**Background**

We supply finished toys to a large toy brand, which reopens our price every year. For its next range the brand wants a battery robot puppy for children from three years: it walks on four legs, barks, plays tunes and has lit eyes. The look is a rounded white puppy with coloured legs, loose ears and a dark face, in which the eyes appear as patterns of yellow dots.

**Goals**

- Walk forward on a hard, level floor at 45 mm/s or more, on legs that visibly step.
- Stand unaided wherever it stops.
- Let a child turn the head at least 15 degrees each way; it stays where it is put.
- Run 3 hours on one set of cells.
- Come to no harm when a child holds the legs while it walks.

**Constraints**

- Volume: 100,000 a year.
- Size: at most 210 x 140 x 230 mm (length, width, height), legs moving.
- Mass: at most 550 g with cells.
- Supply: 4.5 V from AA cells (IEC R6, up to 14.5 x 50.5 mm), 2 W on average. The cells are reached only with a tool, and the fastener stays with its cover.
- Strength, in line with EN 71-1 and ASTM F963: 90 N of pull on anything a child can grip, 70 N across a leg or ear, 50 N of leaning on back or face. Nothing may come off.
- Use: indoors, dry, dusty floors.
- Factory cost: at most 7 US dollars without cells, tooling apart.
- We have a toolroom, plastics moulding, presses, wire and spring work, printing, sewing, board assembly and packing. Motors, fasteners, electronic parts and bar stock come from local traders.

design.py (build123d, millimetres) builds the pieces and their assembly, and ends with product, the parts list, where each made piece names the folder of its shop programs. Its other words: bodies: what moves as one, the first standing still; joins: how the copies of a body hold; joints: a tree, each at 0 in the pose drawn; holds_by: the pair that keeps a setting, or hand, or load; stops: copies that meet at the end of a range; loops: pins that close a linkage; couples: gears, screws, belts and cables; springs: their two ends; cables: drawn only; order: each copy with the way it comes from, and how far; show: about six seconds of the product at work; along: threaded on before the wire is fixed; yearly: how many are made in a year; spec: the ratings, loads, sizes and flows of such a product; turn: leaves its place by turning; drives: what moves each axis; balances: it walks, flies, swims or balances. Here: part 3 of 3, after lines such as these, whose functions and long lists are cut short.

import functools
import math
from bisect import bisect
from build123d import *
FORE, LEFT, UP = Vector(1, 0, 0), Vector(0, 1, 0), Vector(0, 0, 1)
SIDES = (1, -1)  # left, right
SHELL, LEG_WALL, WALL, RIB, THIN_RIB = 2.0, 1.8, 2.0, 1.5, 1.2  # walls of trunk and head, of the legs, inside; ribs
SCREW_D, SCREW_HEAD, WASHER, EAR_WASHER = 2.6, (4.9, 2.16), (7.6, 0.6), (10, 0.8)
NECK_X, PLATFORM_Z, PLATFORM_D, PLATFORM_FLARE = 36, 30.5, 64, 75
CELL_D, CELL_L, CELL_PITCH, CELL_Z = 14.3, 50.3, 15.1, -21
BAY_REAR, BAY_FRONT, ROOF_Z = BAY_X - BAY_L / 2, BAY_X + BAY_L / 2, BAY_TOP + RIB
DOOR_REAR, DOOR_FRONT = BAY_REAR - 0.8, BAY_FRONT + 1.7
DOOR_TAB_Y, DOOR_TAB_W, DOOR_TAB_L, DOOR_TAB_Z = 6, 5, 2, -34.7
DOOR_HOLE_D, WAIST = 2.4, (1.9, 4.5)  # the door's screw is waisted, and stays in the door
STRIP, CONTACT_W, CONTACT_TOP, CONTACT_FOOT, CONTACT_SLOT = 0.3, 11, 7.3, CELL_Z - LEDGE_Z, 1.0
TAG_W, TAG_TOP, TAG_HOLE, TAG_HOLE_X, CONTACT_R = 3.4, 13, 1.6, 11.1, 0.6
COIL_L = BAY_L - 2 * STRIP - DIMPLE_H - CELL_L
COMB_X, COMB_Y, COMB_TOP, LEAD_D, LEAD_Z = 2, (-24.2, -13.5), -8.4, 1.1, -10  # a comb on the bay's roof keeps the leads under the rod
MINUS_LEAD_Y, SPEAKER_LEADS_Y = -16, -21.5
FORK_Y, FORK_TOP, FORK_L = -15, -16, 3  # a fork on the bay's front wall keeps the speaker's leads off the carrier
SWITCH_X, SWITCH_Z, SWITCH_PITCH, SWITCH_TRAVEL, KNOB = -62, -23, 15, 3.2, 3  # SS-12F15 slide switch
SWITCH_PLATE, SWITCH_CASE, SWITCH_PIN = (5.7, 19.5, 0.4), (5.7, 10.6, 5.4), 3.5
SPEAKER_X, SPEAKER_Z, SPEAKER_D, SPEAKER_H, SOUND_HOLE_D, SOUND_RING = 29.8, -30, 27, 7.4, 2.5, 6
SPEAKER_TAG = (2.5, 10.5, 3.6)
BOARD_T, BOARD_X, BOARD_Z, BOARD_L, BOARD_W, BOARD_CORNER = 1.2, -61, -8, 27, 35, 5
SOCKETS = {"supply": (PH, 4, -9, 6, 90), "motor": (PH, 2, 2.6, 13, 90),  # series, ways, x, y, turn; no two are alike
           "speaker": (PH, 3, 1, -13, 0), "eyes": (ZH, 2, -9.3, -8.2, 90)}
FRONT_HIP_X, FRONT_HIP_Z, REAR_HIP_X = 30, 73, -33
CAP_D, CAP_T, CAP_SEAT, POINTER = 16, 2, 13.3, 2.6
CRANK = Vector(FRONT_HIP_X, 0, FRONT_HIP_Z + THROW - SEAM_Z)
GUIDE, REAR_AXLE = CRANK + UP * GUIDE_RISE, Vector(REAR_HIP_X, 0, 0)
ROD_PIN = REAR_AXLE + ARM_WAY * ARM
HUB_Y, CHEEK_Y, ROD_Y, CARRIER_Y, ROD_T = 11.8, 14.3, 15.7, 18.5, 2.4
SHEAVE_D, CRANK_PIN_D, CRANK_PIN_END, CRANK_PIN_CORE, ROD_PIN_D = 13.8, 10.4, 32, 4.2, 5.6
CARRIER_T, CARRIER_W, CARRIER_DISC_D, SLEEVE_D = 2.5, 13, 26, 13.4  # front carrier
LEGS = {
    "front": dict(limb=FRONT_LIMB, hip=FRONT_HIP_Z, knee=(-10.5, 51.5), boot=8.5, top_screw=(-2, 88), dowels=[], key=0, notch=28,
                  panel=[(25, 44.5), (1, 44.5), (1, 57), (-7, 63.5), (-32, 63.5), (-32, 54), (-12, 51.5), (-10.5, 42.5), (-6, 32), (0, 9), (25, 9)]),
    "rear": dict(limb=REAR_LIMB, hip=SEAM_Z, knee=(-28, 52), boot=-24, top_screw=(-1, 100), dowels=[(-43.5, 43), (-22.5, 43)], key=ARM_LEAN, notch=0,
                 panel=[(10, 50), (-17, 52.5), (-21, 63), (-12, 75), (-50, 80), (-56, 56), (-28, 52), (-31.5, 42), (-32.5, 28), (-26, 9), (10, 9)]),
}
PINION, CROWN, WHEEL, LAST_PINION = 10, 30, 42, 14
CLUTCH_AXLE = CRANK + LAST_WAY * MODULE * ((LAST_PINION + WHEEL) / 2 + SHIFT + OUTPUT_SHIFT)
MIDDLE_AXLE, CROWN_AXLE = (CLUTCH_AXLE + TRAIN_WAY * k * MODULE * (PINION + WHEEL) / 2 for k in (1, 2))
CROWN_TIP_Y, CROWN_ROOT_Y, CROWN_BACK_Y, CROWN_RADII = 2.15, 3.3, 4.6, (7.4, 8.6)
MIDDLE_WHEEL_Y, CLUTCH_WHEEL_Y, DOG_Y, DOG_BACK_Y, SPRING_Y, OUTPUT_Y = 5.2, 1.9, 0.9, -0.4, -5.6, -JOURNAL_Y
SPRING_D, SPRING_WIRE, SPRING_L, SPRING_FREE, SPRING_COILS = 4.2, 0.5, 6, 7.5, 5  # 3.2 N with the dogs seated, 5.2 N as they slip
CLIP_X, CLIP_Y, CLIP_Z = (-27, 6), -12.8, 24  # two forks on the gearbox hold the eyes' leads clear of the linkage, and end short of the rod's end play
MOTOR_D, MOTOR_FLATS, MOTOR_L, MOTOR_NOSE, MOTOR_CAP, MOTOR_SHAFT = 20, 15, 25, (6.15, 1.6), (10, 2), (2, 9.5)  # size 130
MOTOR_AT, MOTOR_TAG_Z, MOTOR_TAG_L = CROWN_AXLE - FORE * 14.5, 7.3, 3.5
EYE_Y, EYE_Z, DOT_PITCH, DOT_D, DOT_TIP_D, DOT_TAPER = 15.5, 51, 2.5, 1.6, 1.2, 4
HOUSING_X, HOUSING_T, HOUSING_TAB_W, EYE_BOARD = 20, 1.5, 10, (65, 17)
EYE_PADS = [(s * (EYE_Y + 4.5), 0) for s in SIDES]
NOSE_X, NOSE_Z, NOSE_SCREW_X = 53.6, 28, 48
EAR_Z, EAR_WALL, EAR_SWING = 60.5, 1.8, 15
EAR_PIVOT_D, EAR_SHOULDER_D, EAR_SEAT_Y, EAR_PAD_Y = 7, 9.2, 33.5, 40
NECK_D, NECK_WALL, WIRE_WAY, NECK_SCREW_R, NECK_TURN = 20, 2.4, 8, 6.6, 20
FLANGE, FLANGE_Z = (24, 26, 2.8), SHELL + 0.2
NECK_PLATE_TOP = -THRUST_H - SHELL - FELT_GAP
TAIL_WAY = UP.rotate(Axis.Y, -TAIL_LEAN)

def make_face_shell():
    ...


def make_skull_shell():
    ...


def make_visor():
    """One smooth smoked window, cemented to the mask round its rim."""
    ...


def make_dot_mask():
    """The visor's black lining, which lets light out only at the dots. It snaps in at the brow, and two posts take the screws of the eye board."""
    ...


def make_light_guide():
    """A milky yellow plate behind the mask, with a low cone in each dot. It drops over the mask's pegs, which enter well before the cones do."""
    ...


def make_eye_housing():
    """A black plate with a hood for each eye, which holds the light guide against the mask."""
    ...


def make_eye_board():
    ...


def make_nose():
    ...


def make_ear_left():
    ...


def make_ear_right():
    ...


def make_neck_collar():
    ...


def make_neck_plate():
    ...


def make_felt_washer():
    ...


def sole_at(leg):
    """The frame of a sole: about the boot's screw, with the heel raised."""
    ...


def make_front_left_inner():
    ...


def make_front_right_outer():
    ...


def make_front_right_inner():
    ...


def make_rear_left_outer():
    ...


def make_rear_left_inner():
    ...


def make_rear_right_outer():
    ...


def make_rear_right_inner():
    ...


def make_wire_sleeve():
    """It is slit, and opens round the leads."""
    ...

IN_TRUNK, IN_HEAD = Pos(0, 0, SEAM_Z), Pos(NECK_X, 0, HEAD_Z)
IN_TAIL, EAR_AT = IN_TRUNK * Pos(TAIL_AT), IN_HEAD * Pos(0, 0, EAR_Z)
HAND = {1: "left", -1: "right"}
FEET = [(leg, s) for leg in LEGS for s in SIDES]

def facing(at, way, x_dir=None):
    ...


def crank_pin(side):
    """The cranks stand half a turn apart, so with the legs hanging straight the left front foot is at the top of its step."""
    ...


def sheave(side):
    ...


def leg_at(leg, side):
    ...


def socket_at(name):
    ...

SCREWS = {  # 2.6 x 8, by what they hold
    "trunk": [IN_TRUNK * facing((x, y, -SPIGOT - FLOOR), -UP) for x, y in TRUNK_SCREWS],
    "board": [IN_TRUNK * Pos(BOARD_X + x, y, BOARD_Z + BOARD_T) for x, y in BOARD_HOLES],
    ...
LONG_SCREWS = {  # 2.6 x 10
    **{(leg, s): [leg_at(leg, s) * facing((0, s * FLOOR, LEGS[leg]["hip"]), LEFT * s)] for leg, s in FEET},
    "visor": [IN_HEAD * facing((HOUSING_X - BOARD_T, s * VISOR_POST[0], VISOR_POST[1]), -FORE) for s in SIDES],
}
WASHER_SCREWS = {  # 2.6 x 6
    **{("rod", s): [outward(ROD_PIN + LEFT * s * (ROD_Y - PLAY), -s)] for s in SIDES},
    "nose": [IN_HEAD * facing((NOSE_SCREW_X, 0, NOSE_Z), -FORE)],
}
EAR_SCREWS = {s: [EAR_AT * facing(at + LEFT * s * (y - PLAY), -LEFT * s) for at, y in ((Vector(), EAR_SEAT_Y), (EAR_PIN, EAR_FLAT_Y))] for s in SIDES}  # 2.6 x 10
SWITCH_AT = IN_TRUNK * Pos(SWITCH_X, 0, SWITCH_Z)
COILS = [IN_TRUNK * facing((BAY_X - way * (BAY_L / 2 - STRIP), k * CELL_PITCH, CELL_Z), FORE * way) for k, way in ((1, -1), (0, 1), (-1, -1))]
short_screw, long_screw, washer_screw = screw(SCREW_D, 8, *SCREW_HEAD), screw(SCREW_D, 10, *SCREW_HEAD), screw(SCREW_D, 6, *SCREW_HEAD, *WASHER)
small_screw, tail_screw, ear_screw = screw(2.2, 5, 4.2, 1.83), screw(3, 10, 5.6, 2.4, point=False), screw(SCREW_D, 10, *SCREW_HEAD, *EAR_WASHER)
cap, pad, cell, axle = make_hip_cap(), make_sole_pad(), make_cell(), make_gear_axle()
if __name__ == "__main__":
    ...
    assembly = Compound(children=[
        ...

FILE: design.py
        leg_at("front", 1) * make_front_left_inner(),  # Front left inner-1
        leg_at("front", -1) * make_front_right_outer(),  # Front right outer-1
        leg_at("front", -1) * make_front_right_inner(),  # Front right inner-1
        leg_at("rear", 1) * make_rear_left_outer(),  # Rear left outer-1
        leg_at("rear", 1) * make_rear_left_inner(),  # Rear left inner-1
        leg_at("rear", -1) * make_rear_right_outer(),  # Rear right outer-1
        leg_at("rear", -1) * make_rear_right_inner(),  # Rear right inner-1
        *[leg_at(leg, s) * facing((0, s * CAP_SEAT, LEGS[leg]["hip"]), LEFT * s, FORE) * cap for leg, s in FEET],  # Hip cap
        *[leg_at(leg, s) * sole_at(leg) * pad for leg, s in FEET],  # Sole pad
        IN_HEAD * make_face_shell(),  # Face shell-1
        IN_HEAD * make_skull_shell(),  # Skull shell-1
        IN_HEAD * make_visor(),  # Visor-1
        IN_HEAD * make_dot_mask(),  # Dot mask-1
        IN_HEAD * make_light_guide(),  # Light guide-1
        IN_HEAD * make_eye_housing(),  # Eye housing-1
        IN_HEAD * facing((HOUSING_X - BOARD_T, 0, EYE_Z), FORE, LEFT) * make_eye_board(),  # Eye board-1
        IN_HEAD * Pos(NOSE_X, 0, NOSE_Z) * make_nose(),  # Nose-1
        EAR_AT * make_ear_left(),  # Ear left-1
        EAR_AT * make_ear_right(),  # Ear right-1
        IN_HEAD * make_neck_collar(),  # Neck collar-1
        IN_HEAD * Pos(0, 0, FLANGE_Z + FLANGE[2]) * make_wire_sleeve(),  # Wire sleeve-1
        IN_HEAD * Pos(0, 0, NECK_PLATE_TOP) * make_neck_plate(),  # Neck plate-1
        IN_HEAD * Pos(0, 0, NECK_PLATE_TOP) * make_felt_washer(),  # Felt washer-1
        *[at * short_screw for places in SCREWS.values() for at in places],  # Screw
        *[at * long_screw for places in LONG_SCREWS.values() for at in places],  # Long screw
        *[at * washer_screw for places in WASHER_SCREWS.values() for at in places],  # Washer screw
        *[at * ear_screw for places in EAR_SCREWS.values() for at in places],  # Ear screw
        *[SWITCH_AT * Pos(0, s * SWITCH_PITCH / 2, SWITCH_PLATE[2]) * small_screw for s in SIDES],  # Switch screw
    ])


# ======== The product

def numbered(name, groups):
    numbers = iter(range(1, 100))
    return {use: [f"{name}-{next(numbers)}" for _ in places] for use, places in groups.items()}


SCREW, LONG_SCREW, WASHER_SCREW = numbered("Screw", SCREWS), numbered("Long screw", LONG_SCREWS), numbered("Washer screw", WASHER_SCREWS)
EAR_SCREW = numbered("Ear screw", EAR_SCREWS)
SOCKET, PLUG = ({name: f"{name.title()} {half}-1" for name in SOCKETS} for half in ("socket", "plug"))
WHITE, CORAL, SMOKED, BLACK, NATURAL = "#f6f7fb plastic", "#ee8478 plastic", "#74624a translucent plastic", "#141414 plastic", "#ece8da plastic"
ACETAL = "acetal (POM)"
MADE = {
    "Belly": ("ABS", WHITE), "Back": ("ABS", WHITE), "Battery door": ("ABS", WHITE), "Face shell": ("ABS", WHITE), "Skull shell": ("ABS", WHITE),
    # Visor, ears and tail are of the clear grade of ABS (MABS), smoked
    "Visor": ("ABS", "#8f7f66 clear plastic"), "Dot mask": ("ABS", BLACK), "Light guide": ("PS", "#ffd91a translucent plastic"),
    "Eye housing": ("ABS", BLACK), "Nose": ("ABS", BLACK),
    "Ear left": ("ABS", SMOKED), "Ear right": ("ABS", SMOKED), "Tail left": ("ABS", SMOKED), "Tail right": ("ABS", SMOKED),
    "Neck collar": ("ABS", WHITE), "Neck plate": ("ABS", WHITE), "Felt washer": ("felt", "grey felt"),
    **{f"{leg.title()} {HAND[s]} {half}": ("ABS", CORAL) for leg, s in FEET for half in ("outer", "inner")},
    "Hip cap": ("ABS", CORAL), "Sole pad": ("TPE", "#d9786d rubber"),
    "Gearbox left": ("ABS", "#e8b820 plastic"), "Gearbox right": ("ABS", "#e8b820 plastic"),
    **{name: (ACETAL, NATURAL) for name in ("Motor pinion", "Crown gear", "Middle gear", "Clutch wheel", "Clutch pinion", "Output gear",
                                            "Crank left", "Crank right", "Side rod", "Front carrier", "Rear carrier")},
    **{name: ("steel C45", "nickel") for name in ("Gear axle", "Rear axle", "Guide pin", "Crankshaft")},
    "Clutch spring": ("stainless steel 304", "stainless steel"),
    "Single contact": ("steel DC01", "nickel"), "Double contact": ("steel DC01", "nickel"), "Cell spring": ("spring steel", "nickel"),
    "Main board": ("FR4", "green"), "Eye board": ("FR4", "green"),
}
PIECES = {name: {"folder": name.lower().replace(" ", "_"), "material": material, "finish": finish} for name, (material, finish) in MADE.items()}
MOTOR = "brushed DC motor, size 130, 4.5 V 1.2 W, 9500 rpm, knurled shaft"
SWITCH = "slide switch SS-12F15, 0.5 A 50 V"
CONNECTORS = {"supply": ("B4B-PH-K", "PHR-4", 2), "motor": ("B2B-PH-K", "PHR-2", 2), "speaker": ("B3B-PH-K", "PHR-3", 2), "eyes": ("B2B-ZR", "ZHR-2", 1)}  # socket, plug, amperes
SPRUNG = ("Double contact-1", "Double contact-2", "Single contact-1")  # the contacts that carry the cells' springs


def xyz(point, frame=IN_TRUNK):
    return [round(v, 3) for v in (frame * Pos(Vector(point))).position]


def hinge(name, on, moves, at, axis=LEFT, frame=IN_TRUNK, **more):
    return {"name": name, "type": "hinge", "on": on, "moves": moves, "at": xyz(at, frame), "axis": list(axis), **more}


def put(copies, way=None, travel=30):
    copies = [copies] if isinstance(copies, str) else list(copies)
    return {"put": copies} if way is None else {"put": copies, "from": list(way), "travel": travel}


def copies(name, count):
    return [f"{name}-{k + 1}" for k in range(count)]


def leg_copies(leg, s):
    """Inner half, outer half, pad, cap and carrier."""
    name, k = f"{leg.title()} {HAND[s]}", FEET.index((leg, s)) + 1
    return f"{name} inner-1", f"{name} outer-1", f"Sole pad-{k}", f"Hip cap-{k}", f"{leg.title()} carrier-{SIDES.index(s) + 1}"


def leg_steps(leg, s):
    (inner, outer, pad, cap, _), name, way = leg_copies(leg, s), f"{leg} {HAND[s]} leg", LEFT * s
    return [{"group": name, "steps": [put(inner), put(pad, way, 15), put(outer, way), put(SCREW[leg, s], -way)]},
            put("@" + name, way), put(LONG_SCREW[leg, s], way), put(cap, way, 10)]


def linkage_steps(s):
    k, way = SIDES.index(s) + 1, LEFT * s
    return [{"group": f"{HAND[s]} rod", "steps": [put(f"Rear carrier-{k}"), put(f"Side rod-{k}", -way, 15), put(WASHER_SCREW["rod", s], -way, 15)]},
            put(f"@{HAND[s]} rod", way), put(f"Front carrier-{k}", way, 20)]


def wire(colour, *spots):
    """A lead of 26 AWG through places in the trunk, or in the head where a spot says so, each with its direction."""
    return {"d": LEAD_D, "finish": f"{colour} plastic",
            "through": [["head" if head else "trunk", xyz(at, IN_HEAD if head else IN_TRUNK), list(Vector(way).normalized())] for at, way, *head in spots]}


def pole(name, way, rise=0):
    """Where the lead of that way (1, 2, ...) leaves a plug, or a point that much above it."""
    series, ways = SOCKETS[name][:2]
    return (IN_TRUNK.inverse() * socket_at(name) * Pos(((ways + 1) / 2 - way) * series["pitch"], 0, series["top"] + rise)).position


TAG_Z = CELL_Z + TAG_HOLE_X
PIN_Z = SWITCH_Z + SWITCH_CASE[2] + SWITCH_PIN - 1
FORK_X = BAY_FRONT + RIB + 1.2

product = {
    "name": "Walking robot puppy toy with LED eyes",
    "yearly": 100000,
    "pieces": {
        **PIECES,
        "Motor": {"bought": MOTOR, "finish": "zinc steel", "material": "steel", "grams": 12},
        "Motor rotor": {"bought": MOTOR, "finish": "copper", "material": "steel", "grams": 5},
        "Switch": {"bought": SWITCH, "finish": "zinc steel", "material": "steel", "grams": 1},
        "Switch knob": {"bought": SWITCH, "finish": BLACK, "material": ACETAL, "grams": 0.2},
        "Speaker": {"bought": "speaker 27 mm, 8 ohm 0.5 W", "finish": "zinc steel", "material": "steel", "grams": 7},
        **{f"{name.title()} {half}": {"bought": f"JST {part} {half}, {amperes} A", "finish": NATURAL, "material": "PA6", "grams": 0.1}
           for name, (*parts, amperes) in CONNECTORS.items() for half, part in zip(("socket", "plug"), parts)},
        "Wire sleeve": {"bought": "split rubber cable sleeve for an 8 mm hole, bore 2.4", "finish": "black rubber", "material": "rubber", "grams": 0.3},
        "Cell": {"bought": "CELL AA"},
        "Screw": {"bought": "TAPPING 2.6x8"},
        "Long screw": {"bought": "TAPPING 2.6x10"},
        "Switch screw": {"bought": "TAPPING 2.2x5"},
        "Washer screw": {"bought": "washer-head tapping screw PWA 2.6 x 6", "finish": "zinc steel", "material": "steel", "grams": 0.55,
                         "threads": [{"male": True, "d": SCREW_D, "pitch": -1.17, "from": [0, 0, 0], "to": [0, 0, -6]}]},
        "Ear screw": {"bought": "washer-head tapping screw PWA 2.6 x 10, washer 10", "finish": "zinc steel", "material": "steel", "grams": 0.95,
                      "threads": [{"male": True, "d": SCREW_D, "pitch": -1.17, "from": [0, 0, 0], "to": [0, 0, -10]}]},
        "Door screw": {"bought": "captive tapping screw 2.6 x 10, waisted", "finish": "zinc steel", "material": "steel", "grams": 0.55,
                       "threads": [{"male": True, "d": SCREW_D, "pitch": -1.17, "from": [0, 0, -WAIST[1]], "to": [0, 0, -10]}]},
        "Tail screw": {"bought": "ISO7045 M3x10"},
        "Tail nut": {"bought": "ISO10511 M3"},
    },
    "bodies": {
        "trunk": ["Belly-1"],
        "crankshaft": ["Crankshaft-1", "Output gear-1", "Crank left-1", "Crank right-1"],
        "clutch": ["Clutch wheel-1", "Clutch pinion-1"],  # they turn as one until the legs are held; then the pinion lifts and slips
        "middle gear": ["Middle gear-1"],
        "crown gear": ["Crown gear-1"],
        "rotor": ["Motor rotor-1", "Motor pinion-1"],
        **{f"{leg} {HAND[s]} leg": [*leg_copies(leg, s), *SCREW[leg, s], *LONG_SCREW[leg, s], *WASHER_SCREW["rod", s] * (leg == "rear")] for leg, s in FEET},
        **{f"{HAND[s]} rod": [copy] for s, copy in zip(SIDES, copies("Side rod", 2))},
        "head": ["Face shell-1", "Skull shell-1", "Visor-1", "Dot mask-1", "Light guide-1", "Eye housing-1", "Eye board-1", "Nose-1", "Neck collar-1", "Neck plate-1",
                 "Wire sleeve-1", "Felt washer-1", *SCREW["head"], *SCREW["housing"], *SCREW["neck"], *LONG_SCREW["visor"], *WASHER_SCREW["nose"]],
        **{f"{HAND[s]} ear": [f"Ear {HAND[s]}-1", *EAR_SCREW[s]] for s in SIDES},
        "knob": ["Switch knob-1"],
    },
    "joins": [
        ["Motor pinion-1", "Motor rotor-1", "press"],
        *[[copy, "Crankshaft-1", "press"] for copy in ("Output gear-1", "Crank left-1", "Crank right-1")],
        *[[leg_copies(leg, s)[3], leg_copies(leg, s)[1], "glue"] for leg, s in FEET],  # solvent cement, ABS on ABS
        ["Visor-1", "Dot mask-1", "glue"],
        ["Dot mask-1", "Face shell-1", "snap"],
        *[[spring, plate, "solder"] for spring, plate in zip(copies("Cell spring", 3), SPRUNG)],
        ["Wire sleeve-1", "Neck collar-1", "press"],
        *[[copy, "Belly-1", "glue"] for copy in ("Speaker-1", *copies("Single contact", 2), *copies("Double contact", 2))],
        *[[copy, "Main board-1", "solder"] for copy in SOCKET.values()],
        *[[PLUG[name], SOCKET[name], "press"] for name in SOCKETS],  # they hold by contacts and a friction lock
    ],
    "joints": [
        hinge("walk", "trunk", "crankshaft", CRANK),
        hinge("clutch", "trunk", "clutch", CLUTCH_AXLE),
        hinge("middle gear", "trunk", "middle gear", MIDDLE_AXLE + LEFT * MIDDLE_WHEEL_Y),
        hinge("crown gear", "trunk", "crown gear", CROWN_AXLE + LEFT * CROWN_BACK_Y),
        hinge("rotor", "trunk", "rotor", MOTOR_AT, FORE),
        *[hinge(f"front {HAND[s]} hip", "crankshaft", f"front {HAND[s]} leg", crank_pin(s) + LEFT * s * (CARRIER_Y + CRANK_PIN_END) / 2) for s in SIDES],
        *[hinge(f"{HAND[s]} rod", "crankshaft", f"{HAND[s]} rod", sheave(s) + LEFT * s * (ROD_Y + ROD_T / 2)) for s in SIDES],
        *[hinge(f"rear {HAND[s]} hip", "trunk", f"rear {HAND[s]} leg", REAR_AXLE + LEFT * s * CARRIER_Y) for s in SIDES],
        hinge("neck", "trunk", "head", (0, 0, 0), UP, IN_HEAD, range=[-NECK_TURN, NECK_TURN], holds_by=["Felt washer-1", "Back-1"]),
        # The ears hang free, and flap with the gait or by hand.
        *[hinge(f"{HAND[s]} ear", "head", f"{HAND[s]} ear", (0, s * (EAR_SEAT_Y + EAR_PAD_Y) / 2, 0), LEFT, EAR_AT, range=[-EAR_SWING, EAR_SWING], holds_by="hand") for s in SIDES],
        {"name": "switch", "type": "slide", "on": "trunk", "moves": "knob", "at": xyz((0, 0, 1), SWITCH_AT), "axis": list(LEFT),
         "range": [-SWITCH_TRAVEL, 0], "holds_by": ["Switch knob-1", "Switch-1"]},
    ],
    "stops": [
        *[{"joint": "neck", "at": s * NECK_TURN, "between": ["Neck plate-1", "Back-1"]} for s in SIDES],
        *[{"joint": f"{HAND[s]} ear", "at": way * EAR_SWING, "between": [f"Ear {HAND[s]}-1", shell]} for s in SIDES for way, shell in ((1, "Skull shell-1"), (-1, "Face shell-1"))],
        *[{"joint": "switch", "at": at, "between": ["Switch knob-1", "Switch-1"]} for at in (-SWITCH_TRAVEL, 0)],
    ],
    "loops": [
        *[{"between": [f"front {HAND[s]} leg", "trunk"], "type": "slot", "at": xyz(GUIDE + LEFT * s * (CARRIER_Y + CARRIER_T / 2)), "axis": list(LEFT), "along": list(UP)} for s in SIDES],
        *[{"between": [f"{HAND[s]} rod", f"rear {HAND[s]} leg"], "at": xyz(ROD_PIN + LEFT * s * (ROD_Y + ROD_T / 2)), "axis": list(LEFT)} for s in SIDES],
    ],

    "couples": [
        {"follows": "clutch", "drive": "walk", "ratio": -WHEEL / LAST_PINION, "between": ["Clutch pinion-1", "Output gear-1"]},
        {"follows": "middle gear", "drive": "clutch", "ratio": -WHEEL / PINION, "between": ["Middle gear-1", "Clutch wheel-1"]},
        {"follows": "crown gear", "drive": "middle gear", "ratio": -WHEEL / PINION, "between": ["Crown gear-1", "Middle gear-1"]},
        {"follows": "rotor", "drive": "crown gear", "ratio": CROWN / PINION, "between": ["Motor pinion-1", "Crown gear-1"]},
    ],
    "springs": [
        {"copy": "Clutch spring-1", "from": ["trunk", xyz(CLUTCH_AXLE + LEFT * (SPRING_Y - SPRING_L))], "to": ["clutch", xyz(CLUTCH_AXLE + LEFT * SPRING_Y)]},
        *[{"copy": copy, "from": ["trunk", xyz((0, 0, 0), at)], "to": ["trunk", xyz((0, 0, COIL_L), at)]} for copy, at in zip(copies("Cell spring", 3), COILS)],
    ],
    # Walking takes 0.02 N m on average and 0.04 at most, and gives 55 mm/s. The clutch starts to lift at 0.05 N m and slips at 0.08, which is
    # 0.8 mN m at the motor through 159:1 at 65%, a quarter of its stall. Gears, journals, pins and slots are greased.
    "drives": [{"joint": "walk", "by": ["Motor-1", "Motor rotor-1"], "rated": 0.05, "peak": 0.08, "speed": 360}],
    "balances": True,  # it walks, and stands still without power at any angle of the crank
    # One rail: three AA cells, 4.5 V. The motor takes 0.25 A walking, 0.4 A while the clutch slips and 1 A as it starts; a bark peaks at 0.3 A
    # and the eyes take 0.03 A: 1.33 A at most. Cell plus (red) > supply plug, 2 A > two P-MOSFETs back to back, 4 A, which switch the rail and
    # block reversed cells > 1.1 A resettable fuse > main board; cell minus (black) > supply plug.
    # The slide switch is the only stop and cuts everything: its white pair, in the supply plug, grounds the gates of those MOSFETs with 0.45 mA.
    # Motor: low-side MOSFET with flyback diode, motor plug, red and black pair. Speaker: the voice chip's bridge, speaker plug, blue pair.
    # Eyes: low-side MOSFET, eyes plug, yellow pair through the neck, two LEDs of 16 mA. There is no brake, encoder, sensor or fan.
    "cables": [
        wire("red", ((BAY_REAR + STRIP, CELL_PITCH, TAG_Z), UP), ((-46, 16.5, 1), (-0.4, 0.2, 1)), ((-56, 19, 8), (-1, 0, 0.1)),
             ((-65.5, 13, 7.5), (-1, -1, -0.4)), (pole("supply", 1), -UP)),
        wire("black", ((BAY_FRONT - STRIP, -CELL_PITCH, TAG_Z), (-1, -0.1, 0)), ((COMB_X + 1, MINUS_LEAD_Y, LEAD_Z), -FORE), ((-16, MINUS_LEAD_Y, LEAD_Z), -FORE),
             ((-37, -13.5, -9.5), (-1, 0.2, 0.1)), ((-47.5, -9, -1.5), (-0.6, 0.4, 1)), ((-61, -1, 9), (-1, 0.6, 0)), (pole("supply", 4), -UP)),
        *[wire("white", ((SWITCH_X - 0.7, y, PIN_Z), (-1, 0.3, 0)), ((-72, pole("supply", way).Y - 1.5, -12.5), (-1, 0.4, 0.8)), ((-77, pole("supply", way).Y, -4), (-0.1, 0, 1)),
               (pole("supply", way) - FORE * 7.6, UP), (pole("supply", way, 2.7) - FORE * 6.5, (1, 0, 1)), (pole("supply", way, 3.8) - FORE * 3.8, FORE),
               (pole("supply", way, 2.7) - FORE * 1.1, (1, 0, -1)), (pole("supply", way), -UP)) for way, y in ((2, 3), (3, 0))],
        *[wire(colour, (MOTOR_AT + Vector(-MOTOR_L - MOTOR_TAG_L, 0, -s * MOTOR_TAG_Z), -FORE),
               ((-54.5 + s, 6.5 + s, 13.5 - 3.5 * s), (-1, 1.4, -0.2 + 0.2 * s)), (pole("motor", way), -UP)) for s, way, colour in ((1, 1, "red"), (-1, 2, "black"))],
        *[wire("blue", (pole("speaker", 2 - s), UP), ((-53.5, -15.5 + 0.7 * s, 8 - s), (1, -0.4, 0)), ((-45.5, -20 + 0.7 * s, -2), (0.5, -0.2, -1)),
               *(((x, SPEAKER_LEADS_Y + s * LEAD_D / 2, LEAD_Z), FORE) for x in (-36, 4)), ((11.5, -18.8 + 0.6 * s, -11), (1, 0.6, -0.4)),
               *(((FORK_X, FORK_Y + s * LEAD_D / 2, FORK_TOP - down), -UP) for down in (1, 3)), ((19.5, -15 + 0.7 * s, -24.5), (1, 0.1, -0.2)),
               ((SPEAKER_X - s * SPEAKER_TAG[0], -SPEAKER_TAG[1], SPEAKER_Z + SPEAKER_TAG[2]), (0.8, 1, -0.3))) for s in SIDES],
        *[wire("yellow", (pole("eyes", 1 + (s < 0)), UP), ((-58, -11.5 + 0.7 * s, 19), (1, -0.3, 0.7)),
               *(((x + k * 2, CLIP_Y + 0.7 * s, CLIP_Z), FORE) for x, k in zip(CLIP_X, (-1, 1))), ((42, CLIP_Y + 0.7 * s, 17.5), FORE), ((48.5 - 0.7 * s, -6.7, 17), LEFT),
               ((42, -0.7 * s, 18), (-1, 0, 0.25)), ((NECK_X, -0.7 * s, 25), UP), ((0, -0.7 * s, 8), UP, "head"),
               ((-12, -3 * s, 30), (-0.2, -0.2 * s, 1), "head"), ((0, -14 * s, 49), (1, -0.6 * s, 0.3), "head"),
               ((HOUSING_X - BOARD_T, -s * EYE_PADS[0][0], EYE_Z), FORE, "head")) for s in SIDES],
    ],
    # Each lead is soldered to its part before the part goes in, and laid in its comb or fork. The leads of the single contacts go through the slots
    # in the bay's roof with bare crimps, which then click into the supply plug beside the switch's. The eyes' plug passes the neck before the sleeve goes in.
    "order": [
        put("Belly-1"),
        *[{"group": f"contact {k + 1}", "steps": [put(plate), put(f"Cell spring-{k + 1}", (COILS[k] * Pos(UP)).position - COILS[k].position, 8)]} for k, plate in enumerate(SPRUNG)],
        *[put(f"@contact {k + 1}", -UP) for k in range(3)], put("Single contact-2", -UP),
        put(["Switch-1", "Switch knob-1"], UP, 40), put(copies("Switch screw", 2), UP, 40), put("Speaker-1", UP, 40),
        {"group": "board", "steps": [put("Main board-1"), put(SOCKET.values(), UP, 10)]},
        put("@board", UP), put(SCREW["board"], UP), put([PLUG["supply"], PLUG["speaker"]], UP, 15),
        {"group": "motor", "steps": [put(["Motor-1", "Motor rotor-1"]), put("Motor pinion-1", FORE, 10)]},
        {"group": "shaft", "steps": [put("Output gear-1"), put("Crankshaft-1", LEFT, 40)]},
        {"group": "chassis", "steps": [
            put("Gearbox right-1"), put(copies("Gear axle", 3), LEFT), put("Crank right-1", -LEFT, 15), put("@shaft", LEFT, 40), put("Clutch spring-1", LEFT),
            put("Clutch pinion-1", LEFT), put("Clutch wheel-1", LEFT), put("@motor", LEFT), put("Crown gear-1", LEFT), put("Middle gear-1", LEFT),
            put("Gearbox left-1", LEFT), put(SCREW["gearbox"], -LEFT), put("Crank left-1", LEFT, 15), put(["Rear axle-1", "Guide pin-1"], LEFT, 45),
            *linkage_steps(1), *linkage_steps(-1)]},
        put("@chassis", UP, 50), put(SCREW["lug"], UP, 45), put(PLUG["motor"], UP, 15),
        *[{"group": f"{HAND[s]} ear", "steps": [put(f"Ear {HAND[s]}-1"), put(EAR_SCREW[s], -LEFT * s, 15)]} for s in SIDES],
        {"group": "visor", "steps": [put("Dot mask-1"), put("Visor-1", FORE)]},
        {"group": "head", "steps": [
            put("Face shell-1"), put("Nose-1", FORE, 15), put(WASHER_SCREW["nose"], -FORE, 60),
            put("@visor", FORE, 55), put("Light guide-1", -FORE, 55),
            put("Eye housing-1", -FORE, 55), put(SCREW["housing"], -FORE, 35), put("Eye board-1", -FORE), put(LONG_SCREW["visor"], -FORE, 35),
            put("Neck collar-1", -FORE), put("Wire sleeve-1", UP, 6),
            put("@left ear", -FORE), put("@right ear", -FORE), put("Skull shell-1", -FORE, 60), put(SCREW["head"], -FORE, 80)]},
        {"group": "tail", "steps": [put("Tail right-1"), put("Tail nut-1", LEFT, 15), put("Tail left-1", LEFT, 20), put(SCREW["tail"], LEFT, 20)]},
        {"group": "top", "steps": [
            put("Back-1"), put("@tail", TAIL_WAY, 15), put("Tail screw-1", -TAIL_WAY, 45), put("@head", UP, 20),
            put("Felt washer-1", -UP, 35), put("Neck plate-1", -UP, 35), put(SCREW["neck"], -UP, 40)]},
        put(PLUG["eyes"], UP, 15), put("@top", UP, 40), put(SCREW["trunk"], -UP, 45),
        *[step for leg, s in FEET for step in leg_steps(leg, s)],
        put(copies("Cell", 3), -UP),
        {**put("Battery door-1", (-1, 0, -0.3), 8), "turn": {"at": xyz((DOOR_FRONT, 0, DOOR_TAB_Z - 1.5)), "axis": list(LEFT), "angle": -14}},
        put("Door screw-1", -UP, 20),
    ],
    "show": [
        {"move": {"switch": -SWITCH_TRAVEL}, "seconds": 0.3}, {"move": {"switch": 0}, "seconds": 0.3}, {"light": True, "seconds": 0.4},
        {"move": {"walk": 720, "left ear": 12, "right ear": 12}, "seconds": 2, "steady": True},
        {"move": {"neck": NECK_TURN, "left ear": -12, "right ear": -12}, "seconds": 0.7},
        {"move": {"neck": -NECK_TURN, "left ear": 12, "right ear": 12}, "seconds": 0.9},
        {"move": {"neck": 0, "left ear": 0, "right ear": 0}, "seconds": 0.5},
        {"move": {"walk": 1080}, "seconds": 1, "steady": True},
    ],
    "spec": {"size": [178, 126, 203], "grams": 390, "volts": 4.5, "watts": 2, "run_hours": 3,
             # A child leans on it. The toy standards pull with 90 N at whatever can be gripped, and with 70 N across a limb.
             "loads": [{"on": "Back-1", "newtons": 50, "way": list(-UP)}, {"on": "Visor-1", "newtons": 50, "way": list(-FORE)},
                       *({"on": f"{leg.title()} right outer-1", "newtons": 70, "way": list(way), "at": xyz((LEGS[leg]["boot"], -15, 8), leg_at(leg, -1))}
                         for leg in LEGS for way in (LEFT, FORE)),
                       {"on": "Front right outer-1", "newtons": 90, "way": list(-LEFT), "at": xyz((0, -CAP_SEAT, FRONT_HIP_Z), leg_at("front", -1))},
                       {"on": "Hip cap-1", "newtons": 90, "way": list(LEFT)}, {"on": "Sole pad-1", "newtons": 90, "way": list(-UP)},
                       {"on": "Ear left-1", "newtons": 90, "way": list(-UP)}, {"on": "Ear left-1", "newtons": 70, "way": list(LEFT), "at": xyz((-4, 53, -55), EAR_AT)},
                       {"on": "Nose-1", "newtons": 90, "way": list(FORE)}, {"on": "Tail left-1", "newtons": 90, "way": list(TAIL_WAY)}]},
}
